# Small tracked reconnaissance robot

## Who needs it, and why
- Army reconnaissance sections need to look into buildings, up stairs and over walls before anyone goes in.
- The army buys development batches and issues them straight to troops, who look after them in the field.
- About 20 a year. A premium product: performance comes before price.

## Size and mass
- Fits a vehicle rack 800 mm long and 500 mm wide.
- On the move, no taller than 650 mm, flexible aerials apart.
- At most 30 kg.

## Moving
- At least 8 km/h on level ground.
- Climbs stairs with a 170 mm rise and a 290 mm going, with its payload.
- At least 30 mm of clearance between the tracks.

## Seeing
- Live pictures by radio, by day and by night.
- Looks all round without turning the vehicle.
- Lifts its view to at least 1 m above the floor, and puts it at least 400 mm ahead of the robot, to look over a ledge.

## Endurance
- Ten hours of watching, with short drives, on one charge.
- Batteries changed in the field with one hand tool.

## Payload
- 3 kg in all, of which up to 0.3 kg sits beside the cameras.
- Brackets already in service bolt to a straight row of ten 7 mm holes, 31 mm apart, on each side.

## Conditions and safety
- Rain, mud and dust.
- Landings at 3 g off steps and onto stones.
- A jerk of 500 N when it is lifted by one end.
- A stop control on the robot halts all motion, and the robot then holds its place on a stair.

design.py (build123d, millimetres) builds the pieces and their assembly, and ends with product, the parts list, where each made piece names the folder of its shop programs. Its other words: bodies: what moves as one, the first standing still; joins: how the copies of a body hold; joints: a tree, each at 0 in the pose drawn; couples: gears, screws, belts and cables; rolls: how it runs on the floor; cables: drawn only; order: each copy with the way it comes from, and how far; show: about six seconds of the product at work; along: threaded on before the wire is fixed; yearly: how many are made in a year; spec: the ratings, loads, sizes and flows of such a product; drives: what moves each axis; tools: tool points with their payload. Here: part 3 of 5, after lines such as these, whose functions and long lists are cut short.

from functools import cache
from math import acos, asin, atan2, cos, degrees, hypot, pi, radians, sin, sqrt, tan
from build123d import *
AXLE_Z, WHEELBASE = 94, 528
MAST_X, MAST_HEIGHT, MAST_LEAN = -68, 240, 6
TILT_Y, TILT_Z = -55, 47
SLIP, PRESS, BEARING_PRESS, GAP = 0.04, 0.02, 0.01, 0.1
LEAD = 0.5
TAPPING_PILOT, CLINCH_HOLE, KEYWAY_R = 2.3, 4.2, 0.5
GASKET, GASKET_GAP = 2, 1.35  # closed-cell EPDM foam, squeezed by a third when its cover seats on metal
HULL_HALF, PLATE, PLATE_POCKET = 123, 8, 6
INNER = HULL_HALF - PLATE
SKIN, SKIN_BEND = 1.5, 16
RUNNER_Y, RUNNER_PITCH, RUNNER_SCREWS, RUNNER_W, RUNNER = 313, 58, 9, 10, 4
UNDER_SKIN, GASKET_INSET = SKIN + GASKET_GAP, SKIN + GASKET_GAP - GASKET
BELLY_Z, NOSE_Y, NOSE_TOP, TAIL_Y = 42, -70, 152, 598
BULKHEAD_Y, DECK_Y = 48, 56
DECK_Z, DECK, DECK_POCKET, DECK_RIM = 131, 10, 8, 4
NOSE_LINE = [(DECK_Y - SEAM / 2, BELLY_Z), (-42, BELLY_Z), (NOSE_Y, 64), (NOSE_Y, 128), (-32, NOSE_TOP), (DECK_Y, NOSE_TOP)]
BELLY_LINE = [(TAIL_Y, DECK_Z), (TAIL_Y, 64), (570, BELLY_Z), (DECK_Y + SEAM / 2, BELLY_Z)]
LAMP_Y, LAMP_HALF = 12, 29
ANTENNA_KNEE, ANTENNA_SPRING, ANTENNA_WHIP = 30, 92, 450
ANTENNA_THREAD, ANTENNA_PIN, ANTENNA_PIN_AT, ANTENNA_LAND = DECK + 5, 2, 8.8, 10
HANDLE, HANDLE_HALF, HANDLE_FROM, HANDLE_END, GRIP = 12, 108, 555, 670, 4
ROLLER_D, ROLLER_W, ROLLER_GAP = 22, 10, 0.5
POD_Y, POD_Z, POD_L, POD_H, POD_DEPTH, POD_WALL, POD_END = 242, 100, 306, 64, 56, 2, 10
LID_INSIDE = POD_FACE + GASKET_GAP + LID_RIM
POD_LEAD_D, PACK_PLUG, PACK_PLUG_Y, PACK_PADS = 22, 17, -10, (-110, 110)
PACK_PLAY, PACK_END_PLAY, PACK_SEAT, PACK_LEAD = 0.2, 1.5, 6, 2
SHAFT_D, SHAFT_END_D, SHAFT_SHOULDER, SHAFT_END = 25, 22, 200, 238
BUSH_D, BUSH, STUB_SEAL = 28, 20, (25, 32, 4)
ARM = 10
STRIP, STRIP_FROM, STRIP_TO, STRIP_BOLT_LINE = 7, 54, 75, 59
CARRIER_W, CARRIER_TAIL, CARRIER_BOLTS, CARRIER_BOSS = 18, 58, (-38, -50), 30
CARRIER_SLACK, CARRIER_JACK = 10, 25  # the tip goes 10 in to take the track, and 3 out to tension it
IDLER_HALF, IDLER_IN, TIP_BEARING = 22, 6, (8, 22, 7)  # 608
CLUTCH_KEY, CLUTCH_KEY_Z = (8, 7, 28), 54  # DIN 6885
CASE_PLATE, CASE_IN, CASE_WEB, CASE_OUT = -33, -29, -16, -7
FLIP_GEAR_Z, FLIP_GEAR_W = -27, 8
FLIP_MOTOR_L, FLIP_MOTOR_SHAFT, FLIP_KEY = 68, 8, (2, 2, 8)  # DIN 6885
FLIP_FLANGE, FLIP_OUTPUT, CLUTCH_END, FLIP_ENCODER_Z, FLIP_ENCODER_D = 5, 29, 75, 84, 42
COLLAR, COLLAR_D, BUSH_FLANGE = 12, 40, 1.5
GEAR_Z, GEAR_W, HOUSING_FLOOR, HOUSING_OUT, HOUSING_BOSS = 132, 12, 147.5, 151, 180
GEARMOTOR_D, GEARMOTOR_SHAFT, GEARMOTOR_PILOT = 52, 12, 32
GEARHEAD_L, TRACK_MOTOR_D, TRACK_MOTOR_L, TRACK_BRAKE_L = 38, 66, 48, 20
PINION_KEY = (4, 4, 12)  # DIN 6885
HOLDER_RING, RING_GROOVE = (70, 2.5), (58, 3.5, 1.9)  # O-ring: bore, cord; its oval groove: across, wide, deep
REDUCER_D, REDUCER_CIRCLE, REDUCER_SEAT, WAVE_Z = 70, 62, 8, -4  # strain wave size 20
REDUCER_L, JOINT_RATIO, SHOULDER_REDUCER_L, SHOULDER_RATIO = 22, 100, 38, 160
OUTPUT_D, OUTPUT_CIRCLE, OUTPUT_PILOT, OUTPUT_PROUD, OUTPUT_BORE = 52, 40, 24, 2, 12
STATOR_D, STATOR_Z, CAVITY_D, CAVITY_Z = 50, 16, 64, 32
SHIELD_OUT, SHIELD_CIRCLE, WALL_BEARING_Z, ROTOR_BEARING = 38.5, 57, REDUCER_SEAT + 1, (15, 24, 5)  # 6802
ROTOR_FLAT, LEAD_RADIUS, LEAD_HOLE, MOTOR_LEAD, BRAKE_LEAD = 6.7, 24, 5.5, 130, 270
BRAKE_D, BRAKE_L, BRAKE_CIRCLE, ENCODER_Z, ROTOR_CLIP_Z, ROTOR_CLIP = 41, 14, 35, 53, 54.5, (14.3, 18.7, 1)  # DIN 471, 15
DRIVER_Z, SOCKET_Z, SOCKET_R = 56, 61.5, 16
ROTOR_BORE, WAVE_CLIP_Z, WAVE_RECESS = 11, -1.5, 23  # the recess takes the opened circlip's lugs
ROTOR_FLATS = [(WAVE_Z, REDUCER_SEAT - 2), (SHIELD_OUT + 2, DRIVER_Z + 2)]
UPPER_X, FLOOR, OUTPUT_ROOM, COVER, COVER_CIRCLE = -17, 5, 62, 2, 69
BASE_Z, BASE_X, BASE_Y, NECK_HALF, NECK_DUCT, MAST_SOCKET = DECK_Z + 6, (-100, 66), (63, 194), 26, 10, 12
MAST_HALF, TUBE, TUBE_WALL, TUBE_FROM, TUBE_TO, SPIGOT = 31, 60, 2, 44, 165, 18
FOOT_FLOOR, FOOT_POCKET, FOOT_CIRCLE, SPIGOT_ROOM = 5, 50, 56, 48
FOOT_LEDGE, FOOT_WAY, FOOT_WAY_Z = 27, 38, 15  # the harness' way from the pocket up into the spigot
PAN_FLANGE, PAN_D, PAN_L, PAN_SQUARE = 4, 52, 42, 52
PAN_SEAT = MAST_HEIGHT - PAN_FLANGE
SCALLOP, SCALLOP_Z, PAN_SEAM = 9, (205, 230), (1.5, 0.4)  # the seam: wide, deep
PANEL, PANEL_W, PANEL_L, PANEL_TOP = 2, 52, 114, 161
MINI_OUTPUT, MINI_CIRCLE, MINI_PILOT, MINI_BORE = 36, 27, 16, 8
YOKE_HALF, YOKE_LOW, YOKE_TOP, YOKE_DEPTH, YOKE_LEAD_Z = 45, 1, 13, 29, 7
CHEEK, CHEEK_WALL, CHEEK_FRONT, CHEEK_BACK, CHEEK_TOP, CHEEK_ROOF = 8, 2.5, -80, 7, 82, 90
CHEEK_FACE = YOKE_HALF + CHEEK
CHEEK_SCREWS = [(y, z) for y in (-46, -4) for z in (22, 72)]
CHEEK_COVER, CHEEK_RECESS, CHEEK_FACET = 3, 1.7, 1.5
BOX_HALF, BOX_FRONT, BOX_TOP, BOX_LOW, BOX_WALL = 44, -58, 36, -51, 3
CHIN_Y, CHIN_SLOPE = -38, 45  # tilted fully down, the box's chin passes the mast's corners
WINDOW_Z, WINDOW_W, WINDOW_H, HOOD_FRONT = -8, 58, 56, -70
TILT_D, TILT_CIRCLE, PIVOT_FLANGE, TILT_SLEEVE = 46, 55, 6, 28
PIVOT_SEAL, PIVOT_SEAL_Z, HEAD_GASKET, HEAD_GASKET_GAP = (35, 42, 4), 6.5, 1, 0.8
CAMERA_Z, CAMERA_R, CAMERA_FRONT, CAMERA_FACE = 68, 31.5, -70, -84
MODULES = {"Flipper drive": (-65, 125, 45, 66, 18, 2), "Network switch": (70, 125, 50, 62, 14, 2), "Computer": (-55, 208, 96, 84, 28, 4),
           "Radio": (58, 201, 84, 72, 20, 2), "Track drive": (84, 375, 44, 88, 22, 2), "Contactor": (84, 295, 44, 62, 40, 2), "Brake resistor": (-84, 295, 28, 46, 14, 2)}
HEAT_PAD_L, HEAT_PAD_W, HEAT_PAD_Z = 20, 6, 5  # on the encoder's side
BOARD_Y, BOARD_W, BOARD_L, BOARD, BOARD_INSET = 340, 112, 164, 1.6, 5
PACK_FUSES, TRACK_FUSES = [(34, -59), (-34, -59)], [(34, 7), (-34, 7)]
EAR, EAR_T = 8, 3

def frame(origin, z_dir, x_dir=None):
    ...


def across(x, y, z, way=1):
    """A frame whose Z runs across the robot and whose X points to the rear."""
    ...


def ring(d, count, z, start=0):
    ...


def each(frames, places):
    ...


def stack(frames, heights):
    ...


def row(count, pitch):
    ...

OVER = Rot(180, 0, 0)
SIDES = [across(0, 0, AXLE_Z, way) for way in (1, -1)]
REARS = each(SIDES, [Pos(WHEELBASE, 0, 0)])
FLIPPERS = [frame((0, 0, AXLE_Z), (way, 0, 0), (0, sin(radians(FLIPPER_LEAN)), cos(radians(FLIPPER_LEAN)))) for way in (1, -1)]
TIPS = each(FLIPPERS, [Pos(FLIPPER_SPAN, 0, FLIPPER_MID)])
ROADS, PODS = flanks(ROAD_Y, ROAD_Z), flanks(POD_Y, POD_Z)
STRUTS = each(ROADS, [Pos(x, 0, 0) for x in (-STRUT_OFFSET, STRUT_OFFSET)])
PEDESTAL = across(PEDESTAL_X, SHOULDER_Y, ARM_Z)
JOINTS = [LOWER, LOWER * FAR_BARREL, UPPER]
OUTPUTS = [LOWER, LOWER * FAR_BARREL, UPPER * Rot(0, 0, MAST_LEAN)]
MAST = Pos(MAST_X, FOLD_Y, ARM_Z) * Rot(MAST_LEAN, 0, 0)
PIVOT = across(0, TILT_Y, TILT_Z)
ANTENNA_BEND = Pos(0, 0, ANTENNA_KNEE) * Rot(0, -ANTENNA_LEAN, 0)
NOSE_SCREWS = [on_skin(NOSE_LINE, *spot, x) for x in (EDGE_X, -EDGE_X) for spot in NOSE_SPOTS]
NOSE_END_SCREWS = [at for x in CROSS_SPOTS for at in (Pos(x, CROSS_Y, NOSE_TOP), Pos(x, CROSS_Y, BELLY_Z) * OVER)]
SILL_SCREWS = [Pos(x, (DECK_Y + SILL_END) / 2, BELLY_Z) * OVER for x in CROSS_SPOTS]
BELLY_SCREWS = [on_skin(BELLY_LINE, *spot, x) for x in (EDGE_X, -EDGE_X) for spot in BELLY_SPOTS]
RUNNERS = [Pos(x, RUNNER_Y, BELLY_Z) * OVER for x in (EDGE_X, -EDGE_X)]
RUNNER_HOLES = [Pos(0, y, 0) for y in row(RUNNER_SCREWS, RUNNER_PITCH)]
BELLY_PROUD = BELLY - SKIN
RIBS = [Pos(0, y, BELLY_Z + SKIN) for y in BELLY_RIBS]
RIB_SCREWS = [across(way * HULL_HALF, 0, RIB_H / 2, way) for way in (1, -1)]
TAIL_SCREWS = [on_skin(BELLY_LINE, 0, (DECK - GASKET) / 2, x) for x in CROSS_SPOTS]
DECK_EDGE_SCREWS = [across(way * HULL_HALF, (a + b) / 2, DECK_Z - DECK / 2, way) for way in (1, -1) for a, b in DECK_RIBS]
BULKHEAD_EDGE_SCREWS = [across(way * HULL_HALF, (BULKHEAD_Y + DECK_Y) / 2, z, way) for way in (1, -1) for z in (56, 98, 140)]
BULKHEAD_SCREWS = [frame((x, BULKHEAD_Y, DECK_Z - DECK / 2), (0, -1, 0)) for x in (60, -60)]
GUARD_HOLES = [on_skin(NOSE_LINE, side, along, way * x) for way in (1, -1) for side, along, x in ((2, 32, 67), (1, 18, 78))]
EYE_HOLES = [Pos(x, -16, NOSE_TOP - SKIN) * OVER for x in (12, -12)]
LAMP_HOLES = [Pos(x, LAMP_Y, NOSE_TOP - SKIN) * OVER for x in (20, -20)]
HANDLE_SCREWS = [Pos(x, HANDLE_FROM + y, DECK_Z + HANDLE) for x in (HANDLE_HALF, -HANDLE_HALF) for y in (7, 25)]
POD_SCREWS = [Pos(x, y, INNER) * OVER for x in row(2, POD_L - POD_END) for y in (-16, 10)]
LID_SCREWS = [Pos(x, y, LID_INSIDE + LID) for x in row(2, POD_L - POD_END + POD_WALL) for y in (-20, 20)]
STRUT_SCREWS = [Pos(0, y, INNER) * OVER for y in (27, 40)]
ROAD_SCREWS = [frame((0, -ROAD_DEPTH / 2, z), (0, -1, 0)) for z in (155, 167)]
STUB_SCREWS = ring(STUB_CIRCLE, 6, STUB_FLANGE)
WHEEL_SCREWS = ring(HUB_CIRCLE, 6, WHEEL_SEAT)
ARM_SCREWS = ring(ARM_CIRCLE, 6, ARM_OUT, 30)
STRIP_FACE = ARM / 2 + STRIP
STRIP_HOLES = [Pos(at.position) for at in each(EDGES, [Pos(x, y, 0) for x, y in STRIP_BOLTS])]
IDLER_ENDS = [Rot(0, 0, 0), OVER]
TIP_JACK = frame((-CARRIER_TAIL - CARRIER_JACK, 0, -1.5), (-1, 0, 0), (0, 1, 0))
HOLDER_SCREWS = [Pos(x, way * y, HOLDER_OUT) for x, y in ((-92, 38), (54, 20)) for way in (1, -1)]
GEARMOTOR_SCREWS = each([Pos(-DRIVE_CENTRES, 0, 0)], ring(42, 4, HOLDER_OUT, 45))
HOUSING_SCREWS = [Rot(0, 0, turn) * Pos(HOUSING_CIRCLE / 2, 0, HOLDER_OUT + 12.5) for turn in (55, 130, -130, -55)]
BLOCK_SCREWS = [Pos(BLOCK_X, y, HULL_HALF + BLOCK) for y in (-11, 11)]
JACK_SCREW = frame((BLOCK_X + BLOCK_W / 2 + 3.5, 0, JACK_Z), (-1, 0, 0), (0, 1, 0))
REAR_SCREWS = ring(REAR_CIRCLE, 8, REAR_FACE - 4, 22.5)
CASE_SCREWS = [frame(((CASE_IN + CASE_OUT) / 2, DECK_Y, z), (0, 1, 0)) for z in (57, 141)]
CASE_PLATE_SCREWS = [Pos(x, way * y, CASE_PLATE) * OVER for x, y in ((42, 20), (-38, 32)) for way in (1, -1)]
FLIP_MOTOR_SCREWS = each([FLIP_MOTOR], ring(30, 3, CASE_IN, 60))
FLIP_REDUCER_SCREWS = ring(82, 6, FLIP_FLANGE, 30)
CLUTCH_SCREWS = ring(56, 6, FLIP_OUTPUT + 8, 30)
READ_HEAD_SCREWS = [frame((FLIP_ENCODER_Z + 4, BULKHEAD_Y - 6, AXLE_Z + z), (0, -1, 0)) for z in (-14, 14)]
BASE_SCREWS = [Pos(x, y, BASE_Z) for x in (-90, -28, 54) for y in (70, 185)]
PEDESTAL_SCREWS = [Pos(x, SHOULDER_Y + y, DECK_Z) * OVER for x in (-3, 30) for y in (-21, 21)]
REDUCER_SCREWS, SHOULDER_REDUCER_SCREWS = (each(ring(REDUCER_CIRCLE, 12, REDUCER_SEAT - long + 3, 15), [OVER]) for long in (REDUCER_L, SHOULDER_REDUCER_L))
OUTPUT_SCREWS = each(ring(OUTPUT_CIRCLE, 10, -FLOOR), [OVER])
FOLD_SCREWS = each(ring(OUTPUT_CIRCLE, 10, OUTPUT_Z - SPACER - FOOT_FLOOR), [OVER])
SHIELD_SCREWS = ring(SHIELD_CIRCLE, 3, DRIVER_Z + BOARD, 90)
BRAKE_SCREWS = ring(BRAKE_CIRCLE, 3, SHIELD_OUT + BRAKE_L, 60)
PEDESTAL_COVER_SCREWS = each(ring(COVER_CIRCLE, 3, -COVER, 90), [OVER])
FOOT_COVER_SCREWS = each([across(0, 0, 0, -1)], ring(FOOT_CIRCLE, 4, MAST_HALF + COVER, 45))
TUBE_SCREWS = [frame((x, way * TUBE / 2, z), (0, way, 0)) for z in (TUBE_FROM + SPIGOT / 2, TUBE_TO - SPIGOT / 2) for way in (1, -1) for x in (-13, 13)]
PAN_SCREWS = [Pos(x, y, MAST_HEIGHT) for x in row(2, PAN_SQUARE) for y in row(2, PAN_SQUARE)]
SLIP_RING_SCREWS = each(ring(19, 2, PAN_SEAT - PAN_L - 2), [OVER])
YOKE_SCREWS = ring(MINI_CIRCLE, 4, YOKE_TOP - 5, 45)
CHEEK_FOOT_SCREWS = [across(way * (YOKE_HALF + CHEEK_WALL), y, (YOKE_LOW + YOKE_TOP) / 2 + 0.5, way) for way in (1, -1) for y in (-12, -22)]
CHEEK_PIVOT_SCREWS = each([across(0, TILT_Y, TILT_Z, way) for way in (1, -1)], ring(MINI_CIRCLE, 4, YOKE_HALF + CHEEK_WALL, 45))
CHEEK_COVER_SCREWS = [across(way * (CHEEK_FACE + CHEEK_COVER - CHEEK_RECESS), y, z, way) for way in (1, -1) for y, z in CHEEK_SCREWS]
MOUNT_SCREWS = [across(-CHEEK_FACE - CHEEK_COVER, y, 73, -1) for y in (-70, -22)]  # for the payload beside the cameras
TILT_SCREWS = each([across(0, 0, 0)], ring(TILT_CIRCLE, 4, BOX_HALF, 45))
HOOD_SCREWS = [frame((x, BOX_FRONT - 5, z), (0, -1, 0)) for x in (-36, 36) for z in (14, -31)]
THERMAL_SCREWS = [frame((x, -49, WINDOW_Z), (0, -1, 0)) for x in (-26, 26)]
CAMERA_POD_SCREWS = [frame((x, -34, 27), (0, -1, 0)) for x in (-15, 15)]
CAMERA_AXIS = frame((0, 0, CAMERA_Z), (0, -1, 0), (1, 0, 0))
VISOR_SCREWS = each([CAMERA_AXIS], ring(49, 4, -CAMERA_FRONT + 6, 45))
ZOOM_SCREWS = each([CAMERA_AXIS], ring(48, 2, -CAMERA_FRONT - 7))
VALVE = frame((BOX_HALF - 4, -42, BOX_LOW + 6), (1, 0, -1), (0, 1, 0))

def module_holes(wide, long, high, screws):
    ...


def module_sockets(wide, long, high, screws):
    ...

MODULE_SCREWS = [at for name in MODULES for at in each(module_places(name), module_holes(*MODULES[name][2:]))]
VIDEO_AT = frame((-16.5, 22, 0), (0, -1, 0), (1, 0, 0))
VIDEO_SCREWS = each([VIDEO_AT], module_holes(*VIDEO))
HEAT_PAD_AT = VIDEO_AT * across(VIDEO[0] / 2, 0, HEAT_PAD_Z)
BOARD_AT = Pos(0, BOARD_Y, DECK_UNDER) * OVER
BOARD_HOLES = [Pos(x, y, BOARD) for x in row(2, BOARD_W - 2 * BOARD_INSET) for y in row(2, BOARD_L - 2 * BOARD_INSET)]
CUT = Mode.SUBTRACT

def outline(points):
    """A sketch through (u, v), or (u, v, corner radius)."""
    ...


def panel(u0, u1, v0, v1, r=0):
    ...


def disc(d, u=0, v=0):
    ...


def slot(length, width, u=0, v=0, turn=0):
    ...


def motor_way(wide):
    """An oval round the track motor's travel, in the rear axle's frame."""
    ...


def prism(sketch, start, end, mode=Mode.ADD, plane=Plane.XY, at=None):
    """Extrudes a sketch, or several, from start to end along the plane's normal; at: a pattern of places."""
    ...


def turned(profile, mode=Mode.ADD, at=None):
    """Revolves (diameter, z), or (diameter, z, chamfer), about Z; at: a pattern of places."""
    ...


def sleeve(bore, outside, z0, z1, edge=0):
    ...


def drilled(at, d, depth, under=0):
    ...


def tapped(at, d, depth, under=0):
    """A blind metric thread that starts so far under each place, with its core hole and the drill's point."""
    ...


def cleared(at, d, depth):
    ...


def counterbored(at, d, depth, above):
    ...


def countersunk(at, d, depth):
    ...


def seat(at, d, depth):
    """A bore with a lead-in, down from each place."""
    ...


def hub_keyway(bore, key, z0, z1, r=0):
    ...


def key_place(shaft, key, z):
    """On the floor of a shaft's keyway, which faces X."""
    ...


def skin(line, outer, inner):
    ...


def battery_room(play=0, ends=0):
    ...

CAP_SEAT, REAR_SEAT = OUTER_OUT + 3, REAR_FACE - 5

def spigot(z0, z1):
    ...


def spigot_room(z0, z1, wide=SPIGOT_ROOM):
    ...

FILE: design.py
def make_mast_foot():
    with BuildPart() as foot:
        prism([disc(2 * MAST_HALF), panel(-MAST_HALF, MAST_HALF, 0, TUBE_FROM)], -MAST_HALF, MAST_HALF, plane=Plane.YZ)
        spigot(TUBE_FROM, TUBE_FROM + SPIGOT)
        prism(disc(FOOT_POCKET), -MAST_HALF, MAST_HALF - FOOT_FLOOR, CUT, Plane.YZ)
        spigot_room(FOOT_LEDGE, TUBE_FROM + SPIGOT)
        spigot_room(FOOT_WAY_Z, FOOT_LEDGE, FOOT_WAY)
        seat([across(MAST_HALF, 0, 0)], OUTPUT_PILOT + SLIP, FOOT_FLOOR)
        cleared(each([MAST.inverse() * OUTPUTS[2]], FOLD_SCREWS), 4, FOOT_FLOOR)
        tapped(FOOT_COVER_SCREWS, 3, 7, COVER)
        drilled(TUBE_SCREWS[:4], 3, 12)
    return foot.part


def make_foot_cover():
    with BuildPart() as cover:
        prism(disc(2 * MAST_HALF + 2), -MAST_HALF - COVER, -MAST_HALF, plane=Plane.YZ)
        cleared(FOOT_COVER_SCREWS, 3, COVER)
    return cover.part


def make_mast_column():
    with BuildPart() as column:
        prism(panel(-TUBE / 2, TUBE / 2, -TUBE / 2, TUBE / 2, TUBE_WALL), TUBE_FROM, TUBE_TO)
        prism(panel(*row(2, TUBE - 2 * TUBE_WALL), *row(2, TUBE - 2 * TUBE_WALL)), TUBE_FROM, TUBE_TO, CUT)
        countersunk(TUBE_SCREWS, 3, TUBE_WALL)
    return column.part


@cache
def make_mast_panel():
    with BuildPart() as pad:
        prism(panel(-PANEL_W / 2, PANEL_W / 2, -PANEL_L, 0, 2), 0, PANEL)
    return pad.part


PANELS = [Rot(0, 0, turn) * frame((0, -TUBE / 2, PANEL_TOP), (0, -1, 0), (1, 0, 0)) for turn in (0, 90, 180, 270)]


def make_pan_housing():
    with BuildPart() as housing:
        prism(panel(-MAST_HALF, MAST_HALF, -MAST_HALF, MAST_HALF, 2), TUBE_TO, PAN_SEAT)
        spigot(TUBE_TO - SPIGOT, TUBE_TO)
        spigot_room(TUBE_TO - SPIGOT, PAN_SEAT - PAN_L - 3)
        prism(disc(PAN_D - 6), TUBE_TO, PAN_SEAT, CUT)
        seat([Pos(0, 0, PAN_SEAT)], PAN_D + GAP, PAN_L + 1)
        scallops = [panel(way * (MAST_HALF - SCALLOP), way * (MAST_HALF + SCALLOP), *SCALLOP_Z, 3.5) for way in (1, -1)]
        for way in (1, -1):
            prism(scallops, way * (MAST_HALF - SCALLOP), way * MAST_HALF, CUT, Plane.YZ)
        seam = sum(SCALLOP_Z) / 2
        prism(panel(MAST_HALF - PAN_SEAM[1], MAST_HALF, -MAST_HALF, MAST_HALF), seam - PAN_SEAM[0] / 2, seam + PAN_SEAM[0] / 2, CUT, at=ring(0, 4, 0))
        drilled(PAN_SCREWS, 3, 12)
        drilled(TUBE_SCREWS[4:], 3, 12)
    return housing.part


# ---------------------------------------------------------------- head


def make_yoke_base():
    half = [(YOKE_HALF, -YOKE_DEPTH), (YOKE_HALF, CHEEK_BACK), (MAST_HALF - 2, YOKE_DEPTH + 2, 6)]
    with BuildPart() as base:
        prism(outline(half + [(-p[0], *p[1:]) for p in half[::-1]]), YOKE_LOW, YOKE_TOP)
        seat([Pos(0, 0, YOKE_LOW) * OVER], MINI_PILOT + SLIP, 10)
        counterbored(YOKE_SCREWS, 4, 7, 5)
        tapped(CHEEK_FOOT_SCREWS, 4, 10.5, CHEEK_WALL)
        drilled([across(-YOKE_HALF, 0, YOKE_LEAD_Z, -1)], LEAD_HOLE, YOKE_HALF - 4)
    return base.part


def cheek_outline(*top):
    return outline([(CHEEK_FRONT, 9, 5), (-38, 9, 8), (-YOKE_DEPTH - 1, YOKE_LOW, 2), (CHEEK_BACK, YOKE_LOW, 2), *top])


@cache
def make_left_cheek():
    """The left arm of the yoke; the harness runs through the right one."""
    with BuildPart() as cheek:
        prism(cheek_outline((CHEEK_BACK, CHEEK_TOP, 6), (-6, CHEEK_TOP, 3.2), (-6, CHEEK_ROOF), (CHEEK_FRONT, CHEEK_ROOF)), YOKE_HALF, CHEEK_FACE, plane=Plane.YZ)
        chamfer(cheek.edges().filter_by(Axis.Y).group_by(Axis.Z)[-1].sort_by(Axis.X)[-1], 4.5)
        room = [(-75, 28, 4), (-38, 28, 4), (-30, 14, 4), (-27.5, 3, 3.2), (4, 3, 3.2), (4, 16, 3.2), (-10, 16, 4), (-10, 66, 4), (-75, 66, 4)]
        prism(outline(room), YOKE_HALF + CHEEK_WALL, CHEEK_FACE, CUT, Plane.YZ)
        prism(slot(36, 4.4, YOKE_HALF + CHEEK / 2, TILT_Z, 90), -CHEEK_FRONT - 2, -CHEEK_FRONT, CUT, Plane.XZ)
        seat([PIVOT * Pos(0, 0, YOKE_HALF) * OVER], MINI_PILOT + SLIP, CHEEK_WALL)
        cleared(CHEEK_FOOT_SCREWS[:2] + CHEEK_PIVOT_SCREWS[:4], 4, CHEEK_WALL)
        drilled([across(YOKE_HALF + CHEEK_WALL, 0, YOKE_LEAD_Z)], LEAD_HOLE, CHEEK_WALL)
        drilled(CHEEK_COVER_SCREWS[:4], 3, CHEEK, CHEEK_COVER - CHEEK_RECESS)
    return cheek.part


def make_right_cheek():
    with BuildPart() as cheek:
        add(mirror(make_left_cheek(), Plane.YZ, mode=Mode.PRIVATE))
        tapped(MOUNT_SCREWS, 3, 5.5, CHEEK_COVER)
    return cheek.part


@cache
def make_cheek_cover():
    """The left one. Its screws lie in recesses, of which the rear two run out through its bevelled edge."""
    with BuildPart() as cover:
        prism(cheek_outline((CHEEK_BACK, CHEEK_TOP - 1, 6), (CHEEK_FRONT, CHEEK_TOP - 1, 2)), 0, CHEEK_COVER, plane=Plane.YZ)
        prism(outline([(CHEEK_COVER, CHEEK_BACK - CHEEK_FACET), (CHEEK_COVER, CHEEK_BACK), (CHEEK_COVER - CHEEK_FACET, CHEEK_BACK)]), 0, CHEEK_TOP, CUT)
        recesses = [panel(y - 5, y + (5 if y < -10 else 20), z - 3.5, z + 3.5, 1.6) for y, z in CHEEK_SCREWS]
        prism(recesses, CHEEK_COVER - CHEEK_RECESS, CHEEK_COVER, CUT, Plane.YZ)
        cleared([across(CHEEK_COVER, y, z) for y, z in CHEEK_SCREWS], 3, CHEEK_COVER)
    return cover.part


def make_right_cheek_cover():
    with BuildPart() as cover:
        add(mirror(make_cheek_cover(), Plane.YZ, mode=Mode.PRIVATE))
        cleared(each([Pos(CHEEK_FACE, 0, 0)], MOUNT_SCREWS), 3, CHEEK_COVER)
    return cover.part


PIVOT_BEARING_Z = YOKE_HALF - PIVOT_FLANGE - 1 - ROTOR_BEARING[2]


def make_pivot_pin():
    """The tilt axis' idle end, hollow for the harness. The seal runs on its flange."""
    d, flange, shoulder = ROTOR_BEARING[0] + BEARING_PRESS, YOKE_HALF - PIVOT_FLANGE, PIVOT_BEARING_Z + ROTOR_BEARING[2]
    with BuildPart() as pin:
        turned([(10, PIVOT_BEARING_Z - 1, LEAD), (d, PIVOT_BEARING_Z - 1, LEAD), (d, shoulder), (17.5, shoulder), (17.5, flange), (PIVOT_SEAL[0], flange, LEAD),
                (PIVOT_SEAL[0], YOKE_HALF, LEAD), (MINI_PILOT, YOKE_HALF), (MINI_PILOT, YOKE_HALF + 2, LEAD), (10, YOKE_HALF + 2, LEAD)])
        drilled(ring(MINI_CIRCLE, 4, YOKE_HALF, 45), 4, PIVOT_FLANGE)
    return pin.part


def tilt_sleeve_outside(more=0):
    wide, step = PIVOT_SEAL[1] + 3 + more, ROTOR_BEARING[2] - 1.5 - more / 2
    return [(21, -1), (TILT_SLEEVE + more, -1), (TILT_SLEEVE + more, step), (wide, step), (wide, PIVOT_SEAL_Z + PIVOT_SEAL[2] + 4 * more)]


def make_tilt_sleeve():
    """Gives the tilt bearing and its lip seal true seats in the nylon box."""
    bore, wide, seal = ROTOR_BEARING[1] - BEARING_PRESS, ROTOR_BEARING[2], PIVOT_SEAL[1]
    with BuildPart() as bush:
        turned([*tilt_sleeve_outside(), (seal, PIVOT_SEAL_Z + PIVOT_SEAL[2], LEAD), (seal, PIVOT_SEAL_Z), (seal - 4, PIVOT_SEAL_Z), (seal - 4, wide), (bore, wide, LEAD), (bore, 0), (21, 0)])
    return bush.part


def box_body(inset, x0, x1):
    """The sensor box, or the room in it: a rounded square that runs back into a barrel on the tilt axis."""
    r, low, chin = BOX_TOP - inset, BOX_LOW + inset, CHIN_Y - inset * tan(radians(CHIN_SLOPE / 2))
    with BuildPart() as body:
        prism(panel(inset - BOX_HALF, BOX_HALF - inset, low, r, 16 - inset), 0, -BOX_FRONT + inset, plane=Plane.XZ)
        prism(outline([(BOX_FRONT - inset, low), (chin, low), (0, low - chin * tan(radians(CHIN_SLOPE))), (0, r), (BOX_FRONT - inset, r)]), -BOX_HALF, BOX_HALF, Mode.INTERSECT, Plane.YZ)
        prism(disc(2 * r - 0.4), x0, x1, plane=Plane.YZ)
    return body.part


def hood_bosses():
    return [panel(*sorted((at.position.X * 32 / 36, at.position.X * 42 / 36)), at.position.Z - 4, at.position.Z + 4) for at in HOOD_SCREWS]

def make_sensor_box():
    outside, room = box_body(0, -BOX_HALF + GAP, BOX_HALF - GAP), box_body(BOX_WALL, 3 - PIVOT_BEARING_Z - 1, 34)
    with BuildPart() as box:
        add(outside)
        add(room, mode=CUT)
        prism(disc(2 * BOX_TOP - 8), 34, BOX_HALF - 1, plane=Plane.YZ)
        prism(disc(PIVOT_SEAL[1] + 10), 2 - PIVOT_BEARING_Z, 1 - BOX_HALF, plane=Plane.YZ)
        prism(hood_bosses(), 46, -BOX_FRONT, plane=Plane.XZ)
        prism(disc(4 * BOX_HALF), -BOX_FRONT - HEAD_GASKET_GAP, -BOX_FRONT, CUT, Plane.XZ)
        prism(disc(2 * BOX_TOP - 4) & panel(VIDEO_AT.position.Y, BOX_TOP, -BOX_TOP, BOX_TOP), 1 - PIVOT_BEARING_Z, -3, plane=Plane.YZ)
        prism([panel(way * 22, way * 42, WINDOW_Z - 4, WINDOW_Z + 4) for way in (1, -1)], 35, 46, plane=Plane.XZ)
        prism([panel(at.position.X - 4, at.position.X + 4, 23.5, BOX_TOP - 1) for at in CAMERA_POD_SCREWS], 20, 30, plane=Plane.XZ)
        prism(panel(-20, 20, -43, -30), 23, BOX_TOP, CUT)
        turned([(0, -6), (11, -6), (11, 0), (0, 0)], at=[VALVE])
        turned([(0, 0), (11, 0), (11, 8), (0, 8)], CUT, [VALVE])
        drilled([VALVE], 6, 8)
        turned([(0, 30), (TILT_D + 0.3, 30), (TILT_D + 0.3, BOX_HALF - 4), (62.4, BOX_HALF - 4), (62.4, BOX_HALF), (0, BOX_HALF)], CUT, [across(0, 0, 0)])
        bed = tilt_sleeve_outside(3 * GAP)
        turned([(0, -2.5), (21, -2.5), *bed, (0, bed[-1][1])], CUT, [across(-PIVOT_BEARING_Z, 0, 0, -1)])
        drilled(TILT_SCREWS, 4, 6, 4)
        drilled(HOOD_SCREWS, TAPPING_PILOT, 10, 5)
        drilled(THERMAL_SCREWS, TAPPING_PILOT, 11, 3)
        drilled(CAMERA_POD_SCREWS, TAPPING_PILOT, 10, 4)
        drilled(VIDEO_SCREWS, TAPPING_PILOT, 7, EAR_T)
    return box.part


def make_hood_gasket():
    with BuildPart() as gasket:
        prism(panel(-BOX_HALF, BOX_HALF, BOX_LOW, BOX_TOP, 16), 0, HEAD_GASKET)
        prism(panel(BOX_WALL - BOX_HALF, BOX_HALF - BOX_WALL, BOX_LOW + BOX_WALL, BOX_TOP - BOX_WALL, 16 - BOX_WALL), 0, HEAD_GASKET, CUT)
        prism(hood_bosses(), 0, HEAD_GASKET)
        cleared([Pos(at.position.X, at.position.Z, HEAD_GASKET) for at in HOOD_SCREWS], 3, HEAD_GASKET)
    return gasket.part


def make_visor_gasket():
    with BuildPart() as gasket:
        sleeve(40, 2 * CAMERA_R, -CAMERA_FRONT - HEAD_GASKET, -CAMERA_FRONT)
        cleared(each([CAMERA_AXIS.inverse()], VISOR_SCREWS), 3, 6 + HEAD_GASKET)
    return gasket.part


def make_sensor_hood():
    wing = [(BOX_FRONT, 24), (-80, 23, 4), (-94, 19, 5), (-98, 8, 8), (-96, -7, 6), (-78, -28, 8), (HOOD_FRONT, -36), (BOX_FRONT, -36)]
    visor = [(-34, BOX_FRONT), (-34, -76, 4), (-22, -90, 14), (22, -90, 14), (34, -76, 4), (34, BOX_FRONT)]
    u, low, high = WINDOW_W / 2, WINDOW_Z - WINDOW_H / 2, WINDOW_Z + WINDOW_H / 2
    with BuildPart() as hood:
        prism(panel(-BOX_HALF, BOX_HALF, BOX_LOW, BOX_TOP - 1, 24), -BOX_FRONT + 3, -HOOD_FRONT, plane=Plane.XZ)
        prism(panel(-BOX_HALF, BOX_HALF, BOX_LOW, BOX_TOP, 16), -BOX_FRONT, -BOX_FRONT + 3, plane=Plane.XZ)
        for way in (1, -1):
            prism(outline(wing), way * (BOX_HALF - 2), way * (BOX_HALF + 1), plane=Plane.YZ)
        prism(outline(visor), BOX_TOP - 3, BOX_TOP - 0.5)
        prism(panel(-u, u, low, high, 10), -BOX_FRONT, -HOOD_FRONT, CUT, Plane.XZ)
        prism(panel(-u - 2, u + 2, low - 4, high + 4, 13), -HOOD_FRONT - 3, -HOOD_FRONT, CUT, Plane.XZ)
        prism(window_pane(0.5), -BOX_FRONT, -BOX_FRONT + 6, CUT, Plane.XZ)
        counterbored(HOOD_SCREWS, 3, 5, 7)
    return hood.part


def window_pane(room=0):
    u, v = WINDOW_W / 2 + 2 + room, WINDOW_H / 2 + 4 + room
    return panel(-u, u, WINDOW_Z - v, WINDOW_Z + v, 12)


def make_camera_pod():
    """The zoom camera's barrel, ribbed at the back, on a saddle whose two lugs reach down into the sensor box."""
    d, front = 2 * CAMERA_R, -CAMERA_FRONT - HEAD_GASKET_GAP
    ribs = [(d, 47), (d - 4, 46), (d - 4, 44), (d, 43), (d, 17, 2), (d - 12, 17), (d - 12, 13), (d - 5, 13, 1), (d - 7, 4, 1.5), (d - 19, 4), (d - 19, 0), (d - 13, 0, 1), (d - 17, -9, 1.5),
            (d - 29, -9), (d - 29, -13), (d - 24, -13, 1), (d - 30, -23, 3), (0, -23)]
    with BuildPart() as pod:
        prism(outline([(-44, BOX_TOP - 5), (-44, 54), (10, 54), (16, BOX_TOP - 5)]), -23, 23, plane=Plane.YZ)
        prism([panel(-50, 0, 0, BOX_TOP), disc(2 * BOX_TOP)], -30, 30, CUT, Plane.YZ)
        turned([(0, front), (d, front), *ribs], at=[CAMERA_AXIS])
        turned([(0, front), (d - 6, front), (d - 6, 50), (d - 10, 48), (d - 10, 22), (d - 18, 18), (d - 18, 8), (d - 26, 4), (d - 26, -4), (d - 38, -8), (d - 38, -18), (0, -18)], CUT, [CAMERA_AXIS])
        prism(disc(9.5), -18, -6 - HEAD_GASKET_GAP, at=VISOR_SCREWS)
        prism(panel(-4, 6, -4, 4), -13, -2, at=ZOOM_SCREWS)
        prism([panel(at.position.X - 4, at.position.X + 4, 23, BOX_TOP + 1) for at in CAMERA_POD_SCREWS], 30, 34, plane=Plane.XZ)
        prism(disc(10, 0, -37), BOX_TOP - 1, 50, CUT)
        cleared(CAMERA_POD_SCREWS, 3, 4)
        drilled(VISOR_SCREWS, TAPPING_PILOT, 10, 6)
        drilled(ZOOM_SCREWS, TAPPING_PILOT, 11, 2)
    return pod.part


def make_camera_visor():
    d, back, face = 2 * CAMERA_R, -CAMERA_FRONT, -CAMERA_FACE
    wing = [(-74, 17), (-92, 16, 3), (-106, 10, 5), (-108, 0, 6), (-90, -15, 4), (-74, -17)]
    with BuildPart() as visor:
        turned([(42, face - 3), (56, face - 3), (56, face + 9), (52, face + 9), (52, face), (42, face)], at=[CAMERA_AXIS])
        prism(outline([(-17, 0), (-17, -88), (-9, -93), (9, -93), (17, -88), (17, 0)]), CAMERA_Z + 16, CAMERA_Z + 40, Mode.INTERSECT)
        turned([(34.2, back), (d, back), (d, face - 4), (d - 7, face), (38, face), (34.2, face - 2)], at=[CAMERA_AXIS])
        for way in (1, -1):
            prism(outline([(p[0], CAMERA_Z + p[1], *p[2:]) for p in wing]), way * 23.5, way * 26, plane=Plane.YZ)
        prism(panel(CAMERA_R - 2.5, CAMERA_R + 1, -9, 9), back + 2, back + 8, CUT, at=each([CAMERA_AXIS], ring(0, 4, 0)))
        counterbored(VISOR_SCREWS, 3, 6, 20)
    return visor.part


def make_lens_ring():
    with BuildPart() as lens:
        turned([(27.2, -CAMERA_FRONT + 4), (34, -CAMERA_FRONT + 4, LEAD), (34, -CAMERA_FACE - 2), (30, -CAMERA_FACE - 2), (23, -CAMERA_FACE - 5), (23, -CAMERA_FACE - 7), (27.2, -CAMERA_FACE - 7)])
    return lens.part


def make_power_board():
    """Joins the packs through ideal diodes, fuses each branch, works the contactor and the brake resistor, and makes 12 V."""
    with BuildPart() as board:
        prism(panel(-BOARD_W / 2, BOARD_W / 2, -BOARD_L / 2, BOARD_L / 2), 0, BOARD)
        drilled(BOARD_HOLES, 3.2, BOARD)
        drilled([Pos(x, -y, BOARD) for x, y in PACK_FUSES + TRACK_FUSES], 2.4, BOARD)
    return board.part


# ---------------------------------------------------------------- bought parts

HEADS = {"ISO4762": {3: (5.5, 3, 2.5), 4: (7, 4, 3), 5: (8.5, 5, 4), 6: (10, 6, 5)},
         "ISO4017": {4: (7, 2.8, 0), 5: (8, 3.5, 0)},
         "ISO7380": {3: (5.7, 1.65, 2), 4: (7.6, 2.2, 2.5), 5: (9.5, 2.75, 3), 6: (10.5, 3.3, 4)},
         "ISO10642": {3: (6.72, 0, 2), 4: (8.96, 0, 2.5), 5: (11.2, 0, 3)},
         "TAPPING": {2.9: (5.5, 2.4, 1.6)}}  # across, high, key


def hexagon(flats):
    with BuildSketch() as sketch:
        RegularPolygon(flats / 2, 6, major_radius=False)
    return sketch.sketch


@cache
def make_screw(standard, d, length):
    head, high, key = HEADS[standard][d]
    tops = {"ISO4762": [(d, 0), (head, 0), (head, high, 0.1 * d)], "ISO10642": [(d, (d - head) / 2), (head, 0)], "ISO4017": [(d, high)]}
    dome = [(d, 0), (head, 0), (head, 0.2 * high), (0.82 * head, 0.65 * high), (0.55 * head, high)]
    with BuildPart() as screw:
        turned([(0, -length), (d, -length, 0.12 * d), *tops.get(standard, dome), (0, high)])
        if key:
            prism(hexagon(key), high - 0.45 * d, high, CUT)
        else:
            prism(hexagon(head), 0, high)
    return screw.part


@cache
def make_ring(bore, outside, z0, z1, edge=0):
    """Bearing rings, bushes, seals, inserts, dowels and magnets."""
    with BuildPart() as part:
        sleeve(bore, outside, z0, z1, edge)
    return part.part


def make_inner_ring(size):
    bore, outside, width = size
    return make_ring(bore, bore + 0.32 * (outside - bore), 0, width, 0.3)


def make_outer_ring(size):
    bore, outside, width = size
    return make_ring(bore + 0.32 * (outside - bore) + GAP, outside, 0, width, 0.3)


@cache
def make_lock_nut(d):
    flats, body, high = {4: (7, 3.2, 5), 5: (8, 4.7, 6.2)}[d]
    with BuildPart() as nut:
        prism(hexagon(flats), 0, body)
        sleeve(0, flats - 0.6, body, high)
        prism(disc(d), 0, high, CUT)
    return nut.part


@cache
def make_panel_nut(d):
    with BuildPart() as nut:
        prism(hexagon(d + 3), 0, 3)
        prism(disc(d), 0, 3, CUT)
    return nut.part


@cache
def make_clinch_nut():
    with BuildPart() as nut:
        turned([(3, -0.9), (CLINCH_HOLE, -0.9), (CLINCH_HOLE, 0), (6.3, 0), (6.3, 1.5), (3, 1.5)])
    return nut.part


@cache
def make_key(size):
    with BuildPart() as key:
        prism(slot(size[2], size[0]), 0, size[1])
    return key.part


@cache
def make_holder_ring():
    """Drawn as it lies in its oval groove."""
    path = motor_way(RING_GROOVE[0] + HOLDER_RING[1]).wire()
    with BuildPart() as o_ring:
        with BuildSketch(Plane(path @ 0, z_dir=path % 0)):
            Circle(HOLDER_RING[1] / 2)
        sweep(path=path)
    return o_ring.part


@cache
def make_circlip(groove, outside, thick):
    with BuildPart() as clip:
        sleeve(groove, outside, 0, thick)
        prism(panel(0, outside, -1.5, 1.5), 0, thick, CUT)
    return clip.part


@cache
def make_flanged_bush():
    with BuildPart() as bush:
        turned([(SHAFT_D, INNER - BUSH_FLANGE, 0.3), (35, INNER - BUSH_FLANGE), (35, INNER), (BUSH_D, INNER), (BUSH_D, INNER + BUSH, LEAD), (SHAFT_D, INNER + BUSH)])
    return bush.part


@cache
def make_collar(outside, wide):
    with BuildPart() as collar:
        sleeve(SHAFT_D, outside, 0, wide, LEAD)
        prism(panel(0, outside, -0.8, 0.8), 0, wide, CUT)
    return collar.part


@cache
def make_roller_stud():
    with BuildPart() as stud:
        turned([(0, -STRIP), (5, -STRIP, LEAD), (5, 0), (15.9, 0), (15.9, ROLLER_W + 0.8, LEAD), (11, ROLLER_W + 0.8), (11, ROLLER_W), (0, ROLLER_W)])
        prism(hexagon(4), ROLLER_W - 3, ROLLER_W, CUT)
    return stud.part


def make_roller():
    return make_ring(16, ROLLER_D, ROLLER_GAP, ROLLER_W + ROLLER_GAP, 0.8)


@cache
def make_battery():
    """283 x 57.6 x 60.5, for cells of size 18650 that take 262 x 55.5 x 55.5. The plug is off centre, so the pack goes home only one way round."""
    with BuildPart() as pack:
        prism(battery_room(PACK_PLAY, PACK_END_PLAY - PACK_PLAY), HULL_HALF + POD_WALL, LID_INSIDE - GASKET_GAP)
        chamfer(pack.edges().group_by(Axis.Z)[0], PACK_LEAD)
        turned([(0, INNER), (PACK_PLUG, INNER, 1), (PACK_PLUG, HULL_HALF + POD_WALL), (0, HULL_HALF + POD_WALL)], at=[Pos(0, PACK_PLUG_Y, 0)])
    return pack.part


@cache
def make_pack_socket():
    floor, mouth = INNER + PLATE_POCKET, HULL_HALF + POD_WALL
    with BuildPart() as socket:
        turned([(0, INNER - 5), (21, INNER - 5, 1), (21, floor - 2), (28, floor - 2), (28, floor), (POD_LEAD_D - GAP, floor), (POD_LEAD_D - GAP, mouth),
                (PACK_PLUG + GAP, mouth, LEAD), (PACK_PLUG + GAP, INNER - LEAD), (0, INNER - LEAD)])
    return socket.part


def make_mast_socket():
    top = BASE_Z - DECK_Z
    with BuildPart() as socket:
        turned([(0, -DECK), (MAST_SOCKET, -DECK, LEAD), (MAST_SOCKET, -3), (MAST_SOCKET + 5, -3), (MAST_SOCKET + 5, 0), (MAST_SOCKET, 0), (MAST_SOCKET, top, LEAD), (0, top)])
    return socket.part


@cache
def make_gearmotor():
    """Gearhead, motor, and the cover of brake and encoder."""
    front = HULL_HALF - GEARHEAD_L
    back = front - TRACK_MOTOR_L
    end = back - TRACK_BRAKE_L
    with BuildPart() as motor:
        turned([(0, end), (GEARMOTOR_D - 2, end, 1), (GEARMOTOR_D - 2, back), (TRACK_MOTOR_D, back, 1), (TRACK_MOTOR_D, front, 1), (GEARMOTOR_D, front),
                (GEARMOTOR_D, HULL_HALF, LEAD), (GEARMOTOR_PILOT, HULL_HALF), (GEARMOTOR_PILOT, HULL_HALF + 3, LEAD), (GEARMOTOR_SHAFT + GAP, HULL_HALF + 3),
                (GEARMOTOR_SHAFT + GAP, HULL_HALF - 20), (0, HULL_HALF - 20)])
        prism(panel(-GEARMOTOR_D / 2, -15, -6, 6), end + 3, back - 3)
        drilled(ring(42, 4, HULL_HALF, 45), 4, 10)
    return motor.part


@cache
def make_gearmotor_shaft():
    with BuildPart() as shaft:
        sleeve(0, GEARMOTOR_SHAFT - SLIP, HULL_HALF - 20 + GAP, GEAR_Z + GEAR_W + 0.5, LEAD)
        prism(slot(PINION_KEY[2], PINION_KEY[0]), 0, PINION_KEY[1], at=[key_place(GEARMOTOR_SHAFT, PINION_KEY, GEAR_Z + GEAR_W / 2 - 0.5)])
    return shaft.part


def make_flipper_motor():
    end = CASE_PLATE - FLIP_MOTOR_L
    with BuildPart() as motor:
        turned([(0, end), (32, end, 1), (32, end + 22), (39, end + 22, 1), (39, CASE_PLATE, LEAD), (20, CASE_PLATE), (20, CASE_PLATE + 2, LEAD), (FLIP_MOTOR_SHAFT + GAP, CASE_PLATE + 2),
                (FLIP_MOTOR_SHAFT + GAP, CASE_PLATE - 20), (0, CASE_PLATE - 20)])
        drilled(ring(30, 3, CASE_PLATE, 60), 3, 8)
    return motor.part


def make_flipper_motor_shaft():
    with BuildPart() as shaft:
        sleeve(0, FLIP_MOTOR_SHAFT - SLIP, CASE_PLATE - 20 + GAP, FLIP_GEAR_Z + FLIP_GEAR_W + 0.5, 0.3)
        prism(slot(FLIP_KEY[2], FLIP_KEY[0]), 0, FLIP_KEY[1], at=[key_place(FLIP_MOTOR_SHAFT, FLIP_KEY, FLIP_GEAR_Z + FLIP_GEAR_W / 2)])
    return shaft.part


def make_flipper_reducer():
    with BuildPart() as case:
        turned([(32.1, CASE_OUT - 3), (50 - SLIP, CASE_OUT - 3, LEAD), (50 - SLIP, CASE_OUT), (90, CASE_OUT, LEAD), (90, FLIP_FLANGE, LEAD), (74, FLIP_FLANGE), (74, FLIP_OUTPUT - 2, LEAD),
                (66.1, FLIP_OUTPUT - 2), (66.1, 13), (57, 13), (57, -1), (32.1, -1)])
        cleared(FLIP_REDUCER_SCREWS, 4, FLIP_FLANGE - CASE_OUT)
    return case.part


def make_flipper_reducer_input():
    with BuildPart() as hub:
        turned([(26, FLIP_GEAR_Z), (32, FLIP_GEAR_Z, LEAD), (32, FLIP_GEAR_Z + FLIP_GEAR_W), (32, -1 + GAP), (56, -1 + GAP), (56, 13), (26, 13)])
    return hub.part


def make_flipper_reducer_output():
    with BuildPart() as flange:
        sleeve(26, 66, 13 + GAP, FLIP_OUTPUT, LEAD)
        drilled(CLUTCH_SCREWS, 4, 10, 8)
    return flange.part


def make_clutch():
    with BuildPart() as clutch:
        turned([(SHAFT_D + SLIP, FLIP_OUTPUT, LEAD), (66, FLIP_OUTPUT, LEAD), (66, FLIP_OUTPUT + 8, LEAD), (47, FLIP_OUTPUT + 8), (47, CLUTCH_END - 16), (40, CLUTCH_END - 14), (47, CLUTCH_END - 12),
                (40, CLUTCH_END - 10), (36, CLUTCH_END - 10), (36, CLUTCH_END), (SHAFT_D + SLIP, CLUTCH_END, LEAD)])
        prism(hexagon(41) - disc(35), CLUTCH_END - 10, CLUTCH_END - 2)
        hub_keyway(SHAFT_D, CLUTCH_KEY, FLIP_OUTPUT, CLUTCH_END)
        cleared(CLUTCH_SCREWS, 4, 8)
    return clutch.part


def make_read_head():
    with BuildPart() as head:
        prism(panel(BULKHEAD_Y - 6, BULKHEAD_Y, AXLE_Z - 18, AXLE_Z + 18), FLIP_ENCODER_Z - 2, FLIP_ENCODER_Z + 10, plane=Plane.YZ)
        prism(panel(FLIP_ENCODER_D / 2 + 0.5, BULKHEAD_Y - 6, AXLE_Z - 8, AXLE_Z + 8), FLIP_ENCODER_Z - 2, FLIP_ENCODER_Z + 10, plane=Plane.YZ)
        cleared(READ_HEAD_SCREWS, 3, 6)
    return head.part


@cache
def make_reducer(long):
    face = REDUCER_SEAT - long
    with BuildPart() as case:
        turned([(OUTPUT_D + GAP, face), (REDUCER_D, face, LEAD), (REDUCER_D, REDUCER_SEAT, LEAD), (40, REDUCER_SEAT), (40, WAVE_Z), (OUTPUT_D + GAP, WAVE_Z)])
        turned([(0, 3), (6, 3), (6, 0), (3.4, 0), (3.4, 3 - long), (0, 3 - long)], CUT, stack(REDUCER_SCREWS, [long - REDUCER_L]))
    return case.part


@cache
def make_reducer_output(face):
    with BuildPart() as flange:
        turned([(OUTPUT_BORE, face - 2, LEAD), (OUTPUT_PILOT, face - 2, LEAD), (OUTPUT_PILOT, face), (OUTPUT_D, face, LEAD), (OUTPUT_D, WAVE_Z - GAP), (OUTPUT_BORE, WAVE_Z - GAP)])
        drilled(each([Pos(0, 0, face)], OUTPUT_SCREWS), 4, 9.5, FLOOR)
    return flange.part


def rotor_flat(z0, z1):
    """The flat in the bore of what sits on the rotor shaft."""
    prism(panel(ROTOR_FLAT + SLIP, 8, -3.5, 3.5), z0, z1)


@cache
def make_wave_generator():
    with BuildPart() as generator:
        sleeve(ROTOR_BEARING[0] + SLIP, 40 - GAP, WAVE_Z + LEAD, REDUCER_SEAT - LEAD, LEAD)
        rotor_flat(*ROTOR_FLATS[0])
        prism(disc(WAVE_RECESS), WAVE_Z, WAVE_CLIP_Z + ROTOR_CLIP[2], CUT)
    return generator.part


@cache
def make_brake_hub():
    bore, foot = ROTOR_BEARING[0] + SLIP, CAVITY_Z + ROTOR_BEARING[2]
    with BuildPart() as hub:
        turned([(bore, foot), (17.5, foot), (17.5, SHIELD_OUT), (20, SHIELD_OUT), (20, ENCODER_Z), (bore, ENCODER_Z)])
        rotor_flat(ROTOR_FLATS[1][0] + 1, ENCODER_Z)
    return hub.part


@cache
def make_encoder_ring():
    with BuildPart() as magnet:
        sleeve(ROTOR_BEARING[0] + SLIP, 28, ENCODER_Z, ROTOR_CLIP_Z)
        rotor_flat(ENCODER_Z, ROTOR_CLIP_Z)
    return magnet.part


@cache
def make_stator():
    with BuildPart() as stator:
        turned([(32, STATOR_Z - 1.5), (43, STATOR_Z - 1.5), (43, STATOR_Z), (STATOR_D, STATOR_Z, LEAD), (STATOR_D, CAVITY_Z - 3), (46, CAVITY_Z - 3), (46, CAVITY_Z - 1), (32, CAVITY_Z - 1), (30, CAVITY_Z - 3), (30, STATOR_Z)])
    return stator.part


@cache
def make_brake():
    with BuildPart() as brake:
        sleeve(20.1, BRAKE_D, SHIELD_OUT, SHIELD_OUT + BRAKE_L)
        cleared(BRAKE_SCREWS, 3, BRAKE_L)
    return brake.part


@cache
def make_joint_drive():
    """A ring-shaped servo drive on three legs, which reads the encoder under it. Its four keyed sockets are on top, in reach when the cap is off; the leads come up through its middle and its notches."""
    top = DRIVER_Z + BOARD
    with BuildPart() as drive:
        sleeve(17, CAVITY_D - 1, DRIVER_Z, top)
        prism(disc(6), SHIELD_OUT - 3 - top, -BOARD, at=SHIELD_SCREWS)
        leads = [Rot(0, 0, turn) for turn in (0, MOTOR_LEAD, BRAKE_LEAD)]
        prism(panel(20, CAVITY_D, -5, 5), DRIVER_Z, top, CUT, at=leads)
        prism(panel(SOCKET_R - 6, SOCKET_R, -5, 5), top, SOCKET_Z + 2, at=leads)
        prism(panel(-SOCKET_R - 6, -SOCKET_R, -5, 5), top, SOCKET_Z + 2)
        cleared(SHIELD_SCREWS, 3, top - CAVITY_Z)
    return drive.part


def make_mini_actuator(d, square):
    """The case of the pan or tilt actuator, down from its flange's face."""
    with BuildPart() as case:
        prism(panel(*row(2, 2 * MAST_HALF - 1), *row(2, 2 * MAST_HALF - 1), 2) if square else disc(62), -PAN_FLANGE, 0)
        sleeve(0, d, -PAN_FLANGE - PAN_L, -PAN_FLANGE, LEAD)
        prism(disc(MINI_OUTPUT + GAP), -9, 0, CUT)
        prism(disc(12.1), -PAN_FLANGE - PAN_L, 0, CUT)
        countersunk(each([Pos(0, 0, -MAST_HEIGHT)], PAN_SCREWS) if square else ring(TILT_CIRCLE, 4, 0, 45), 3, PAN_FLANGE)
        if square:
            drilled(each([Pos(0, 0, -MAST_HEIGHT)], SLIP_RING_SCREWS), 3, 6, 2)
    return case.part


@cache
def make_mini_output(bore):
    end = -PAN_FLANGE - PAN_L + 1
    with BuildPart() as flange:
        turned([(bore, end), (12, end), (12, GAP - 9), (MINI_OUTPUT, GAP - 9), (MINI_OUTPUT, YOKE_LOW, 0.3), (MINI_PILOT, YOKE_LOW), (MINI_PILOT, YOKE_LOW + 2, LEAD), (bore, YOKE_LOW + 2)])
        drilled(ring(MINI_CIRCLE, 4, YOKE_LOW, 45), 4, 9)
    return flange.part


def make_slip_ring():
    top = PAN_SEAT - PAN_L
    with BuildPart() as body:
        turned([(0, top - 22), (12.5, top - 22), (12.5, top - 2), (25, top - 2), (25, top), (MINI_BORE, top), (MINI_BORE, top - 10), (0, top - 10)])
        cleared(SLIP_RING_SCREWS, 3, 2)
    return body.part


def make_thermal_camera():
    with BuildPart() as camera:
        prism(panel(-20, 20, WINDOW_Z - 20, WINDOW_Z + 20, 3), 26, 50, plane=Plane.XZ)
        prism(panel(-30, 30, WINDOW_Z - 4, WINDOW_Z + 4), 46, 49, plane=Plane.XZ)
        prism(disc(32, 0, WINDOW_Z), 50, 59, plane=Plane.XZ)
        cleared(THERMAL_SCREWS, 3, 3)
    return camera.part


def make_sensor_window():
    with BuildPart() as pane:
        prism(window_pane(), -BOX_FRONT + 4, -BOX_FRONT + 6, plane=Plane.XZ)
    return pane.part


def make_zoom_camera():
    front = -CAMERA_FRONT
    with BuildPart() as camera:
        turned([(0, 8), (36, 8, 1), (36, front - 7), (24, front - 7), (24, front + 3), (0, front + 3)], at=[CAMERA_AXIS])
        prism(panel(-8, 3.5, -4, 4), -2, 0, at=ZOOM_SCREWS)
        cleared(ZOOM_SCREWS, 3, 2)
    return camera.part


def make_valve():
    with BuildPart() as valve:
        turned([(0, -6), (5, -6, LEAD), (5, 0), (7, 0), (7, 5), (9, 5), (9, 13, 1), (0, 13)])
    return valve.part


def make_driving_camera():
    with BuildPart() as camera:
        turned([(0, -14), (12, -14), (12, 0), (21, 0), (21, 2, LEAD), (12, 2), (12, 0.5), (0, 0.5)])
    return camera.part


def make_lamp():
    with BuildPart() as lamp:
        prism(outline([(LAMP_Y - 14, NOSE_TOP), (LAMP_Y - 14, NOSE_TOP + 5), (LAMP_Y - 3, NOSE_TOP + 19, 1), (LAMP_Y + 12, NOSE_TOP + 9, 1), (LAMP_Y + 7, NOSE_TOP)]), -LAMP_HALF, LAMP_HALF, plane=Plane.YZ)
        drilled(LAMP_HOLES, 3, 8, SKIN)
    return lamp.part


@cache
def make_antenna_spring():
    coils = [point for z in range(4, ANTENNA_SPRING - 20, 4) for point in ((19, z), (19, z + 2), (16, z + 3))]
    with BuildPart() as spring:
        turned([(0, -ANTENNA_THREAD), (12, -ANTENNA_THREAD, LEAD), (12, 0), (22, 0), (22, 6), (19, 8), (19, ANTENNA_KNEE - 2), (14, ANTENNA_KNEE + 2), (0, ANTENNA_KNEE + 2)])
        prism(disc(ANTENNA_PIN, ANTENNA_PIN_AT), -3, 0)
        turned([(0, -3), (18, -3), *coils, (19, ANTENNA_SPRING - 19), (19, ANTENNA_SPRING, 1), (8, ANTENNA_SPRING), (8, ANTENNA_SPRING - 12), (0, ANTENNA_SPRING - 12)], at=[ANTENNA_BEND])
    return spring.part


@cache
def make_antenna():
    with BuildPart() as whip:
        turned([(0, -10), (8, -10, LEAD), (8, 0), (17.5, 0), (17.5, 24), (16, 24), (16, 30), (17.5, 30), (17.5, 56), (16, 56), (15, ANTENNA_WHIP, 3), (0, ANTENNA_WHIP)])
    return whip.part


def make_panel_part(d, head, high, deep):
    """A stop button, switch, socket or breather that a nut holds in its wall."""
    with BuildPart() as part:
        turned([(0, -deep), (d - 2, -deep), (d - 2, -9), (d, -9), (d, 0), (d + 5, 0), (d + 5, 3), (d, 3), (d, high - 6), (head, high - 6), (head, high, 2), (0, high)])
    return part.part


def make_grip():
    bar = lambda more: panel(HANDLE_END - HANDLE - more, HANDLE_END + more, DECK_Z - more, DECK_Z + HANDLE + more, 2 * more)
    with BuildPart() as grip:
        prism(bar(GRIP) - bar(0), -80, 80, plane=Plane.YZ)
    return grip.part


@cache
def make_edge_gasket():
    with BuildPart() as gasket:
        prism(skin(BELLY_LINE[:-1] + NOSE_LINE[1:], GASKET_INSET, UNDER_SKIN), 0, GASKET, plane=Plane.YZ)
    return gasket.part


@cache
def make_cross_gasket():
    with BuildPart() as gasket:
        prism(panel(-INNER, INNER, -GASKET / 2, GASKET / 2), -GASKET, 0)
    return gasket.part


@cache
def make_module(wide, long, high, screws):
    """A cased unit with two mounting ears and a row of sockets on top."""
    with BuildPart() as module:
        prism(panel(-wide / 2, wide / 2, -long / 2, long / 2, 2), 0, EAR_T)
        prism(panel(-wide / 2, wide / 2, EAR - long / 2, long / 2 - EAR, 2), EAR_T, high - 4)
        prism(panel(-4, 4, -4, 4), -4, 0, at=module_sockets(wide, long, high, screws))
        cleared(module_holes(wide, long, high, screws), 3, EAR_T)
    return module.part


def make_heat_pad():
    """Leads the video encoder's heat into the tilt actuator's case, and so out to the yoke. The actuator squeezes this putty for good to the gap between them."""
    gap = BOX_HALF - PAN_FLANGE - PAN_L - HEAT_PAD_AT.position.X
    with BuildPart() as pad:
        prism(panel(*row(2, HEAT_PAD_L), *row(2, HEAT_PAD_W)), 0, gap)
    return pad.part


def unit(name):
    return make_module(*MODULES[name][2:])


# Screws of each job: standard, thread, length, places in the robot.
# Those without a lock nut are set with thread-locker, which also seals the threads that go through the hull.
# Only the lid and mount screws go in dry, because troops take them out in the field.
FASTENERS = {
    "Nose screw": ("ISO7380", 3, 6, NOSE_SCREWS + NOSE_END_SCREWS),
    "Belly screw": ("ISO7380", 3, 6, stack(BELLY_SCREWS + SILL_SCREWS + TAIL_SCREWS, [BELLY_PROUD])),
    "Runner screw": ("ISO10642", 3, 12, stack(each(RUNNERS, RUNNER_HOLES), [BELLY_PROUD + RUNNER])),
    "Rib screw": ("ISO10642", 4, 16, each(RIBS, RIB_SCREWS)),
    "Frame screw": ("ISO10642", 4, 16, DECK_EDGE_SCREWS + BULKHEAD_EDGE_SCREWS),
    "Bulkhead screw": ("ISO4762", 4, 16, BULKHEAD_SCREWS),
    "Guard screw": ("ISO7380", 3, 8, each(GUARD_HOLES, [Pos(0, 0, 4)])),
    "Nose fitting screw": ("ISO7380", 3, 8, EYE_HOLES + LAMP_HOLES),
    "Handle screw": ("ISO4762", 5, 20, HANDLE_SCREWS),
    "Pod screw": ("ISO4762", 5, 16, each(PODS, POD_SCREWS)),
    "Lid screw": ("ISO7380", 4, 16, each(PODS, LID_SCREWS)),
    "Strut screw": ("ISO4762", 5, 16, each(STRUTS, STRUT_SCREWS)),
    "Rail screw": ("ISO10642", 4, 20, each(STRUTS, ROAD_SCREWS)),
    "Stub screw": ("ISO10642", 5, 14, each(SIDES, STUB_SCREWS)),
    "Wheel screw": ("ISO4762", 5, 70, stack(each(SIDES, WHEEL_SCREWS), [1])),  # on washers, to 0.8 N m: 15 MPa on the nylon
    "Flipper arm screw": ("ISO10642", 4, 18, each(FLIPPERS, ARM_SCREWS)),
    "Strip screw": ("ISO7380", 4, 30, each(FLIPPERS, each(STRIP_HOLES, [Pos(0, 0, STRIP_FACE)]))),
    "Carrier screw": ("ISO7380", 5, 18, each(TIPS, [Pos(x, 0, ARM / 2) for x in CARRIER_BOLTS])),
    "Tip tension screw": ("ISO4017", 4, CARRIER_JACK, each(TIPS, [TIP_JACK])),
    "Idler screw": ("ISO10642", 4, 12, each(each(TIPS, IDLER_ENDS), [Pos(0, 0, IDLER_HALF + 1)])),
    "Flipper end screw": ("ISO7380", 6, 20, each(FLIPPERS, [Pos(0, 0, CAP_SEAT + 2.5)])),
    "Rear end screw": ("ISO7380", 6, 20, each(REARS, [Pos(0, 0, REAR_SEAT + 2.5)])),
    "Holder screw": ("ISO4762", 5, 16, stack(each(REARS, HOLDER_SCREWS), [1])),
    "Gearmotor screw": ("ISO10642", 4, 16, each(REARS, GEARMOTOR_SCREWS)),

    "Housing screw": ("ISO4762", 4, 20, each(REARS, HOUSING_SCREWS)),
    "Block screw": ("ISO4762", 4, 20, each(REARS, BLOCK_SCREWS)),
    "Tension screw": ("ISO4017", 5, 30, each(REARS, [JACK_SCREW])),
    "Rear wheel screw": ("ISO4762", 4, 12, each(REARS, REAR_SCREWS)),
    "Gear case screw": ("ISO4762", 6, 20, CASE_SCREWS),
    "Motor plate screw": ("ISO4762", 3, 10, each(SIDES[:1], CASE_PLATE_SCREWS)),
    "Flipper motor screw": ("ISO10642", 3, 10, each(SIDES[:1], FLIP_MOTOR_SCREWS)),
    "Flipper reducer screw": ("ISO4762", 4, 20, each(SIDES[:1], FLIP_REDUCER_SCREWS)),
    "Clutch screw": ("ISO4762", 4, 16, each(FLIPPERS[:1], CLUTCH_SCREWS)),
    "Read head screw": ("ISO4762", 3, 12, READ_HEAD_SCREWS),
    "Module screw": ("ISO4762", 3, 8, MODULE_SCREWS),
    "Board screw": ("ISO7380", 3, 6, each([BOARD_AT], BOARD_HOLES)),
    "Base screw": ("ISO4762", 5, 14, BASE_SCREWS),
    "Pedestal screw": ("ISO10642", 5, 14, PEDESTAL_SCREWS),
    "Pedestal cover screw": ("ISO7380", 3, 8, each([PEDESTAL], PEDESTAL_COVER_SCREWS)),
    "Shoulder reducer screw": ("ISO4762", 3, 40, each(JOINTS[:1], SHOULDER_REDUCER_SCREWS)),
    "Reducer screw": ("ISO4762", 3, 25, each(JOINTS[1:], REDUCER_SCREWS)),
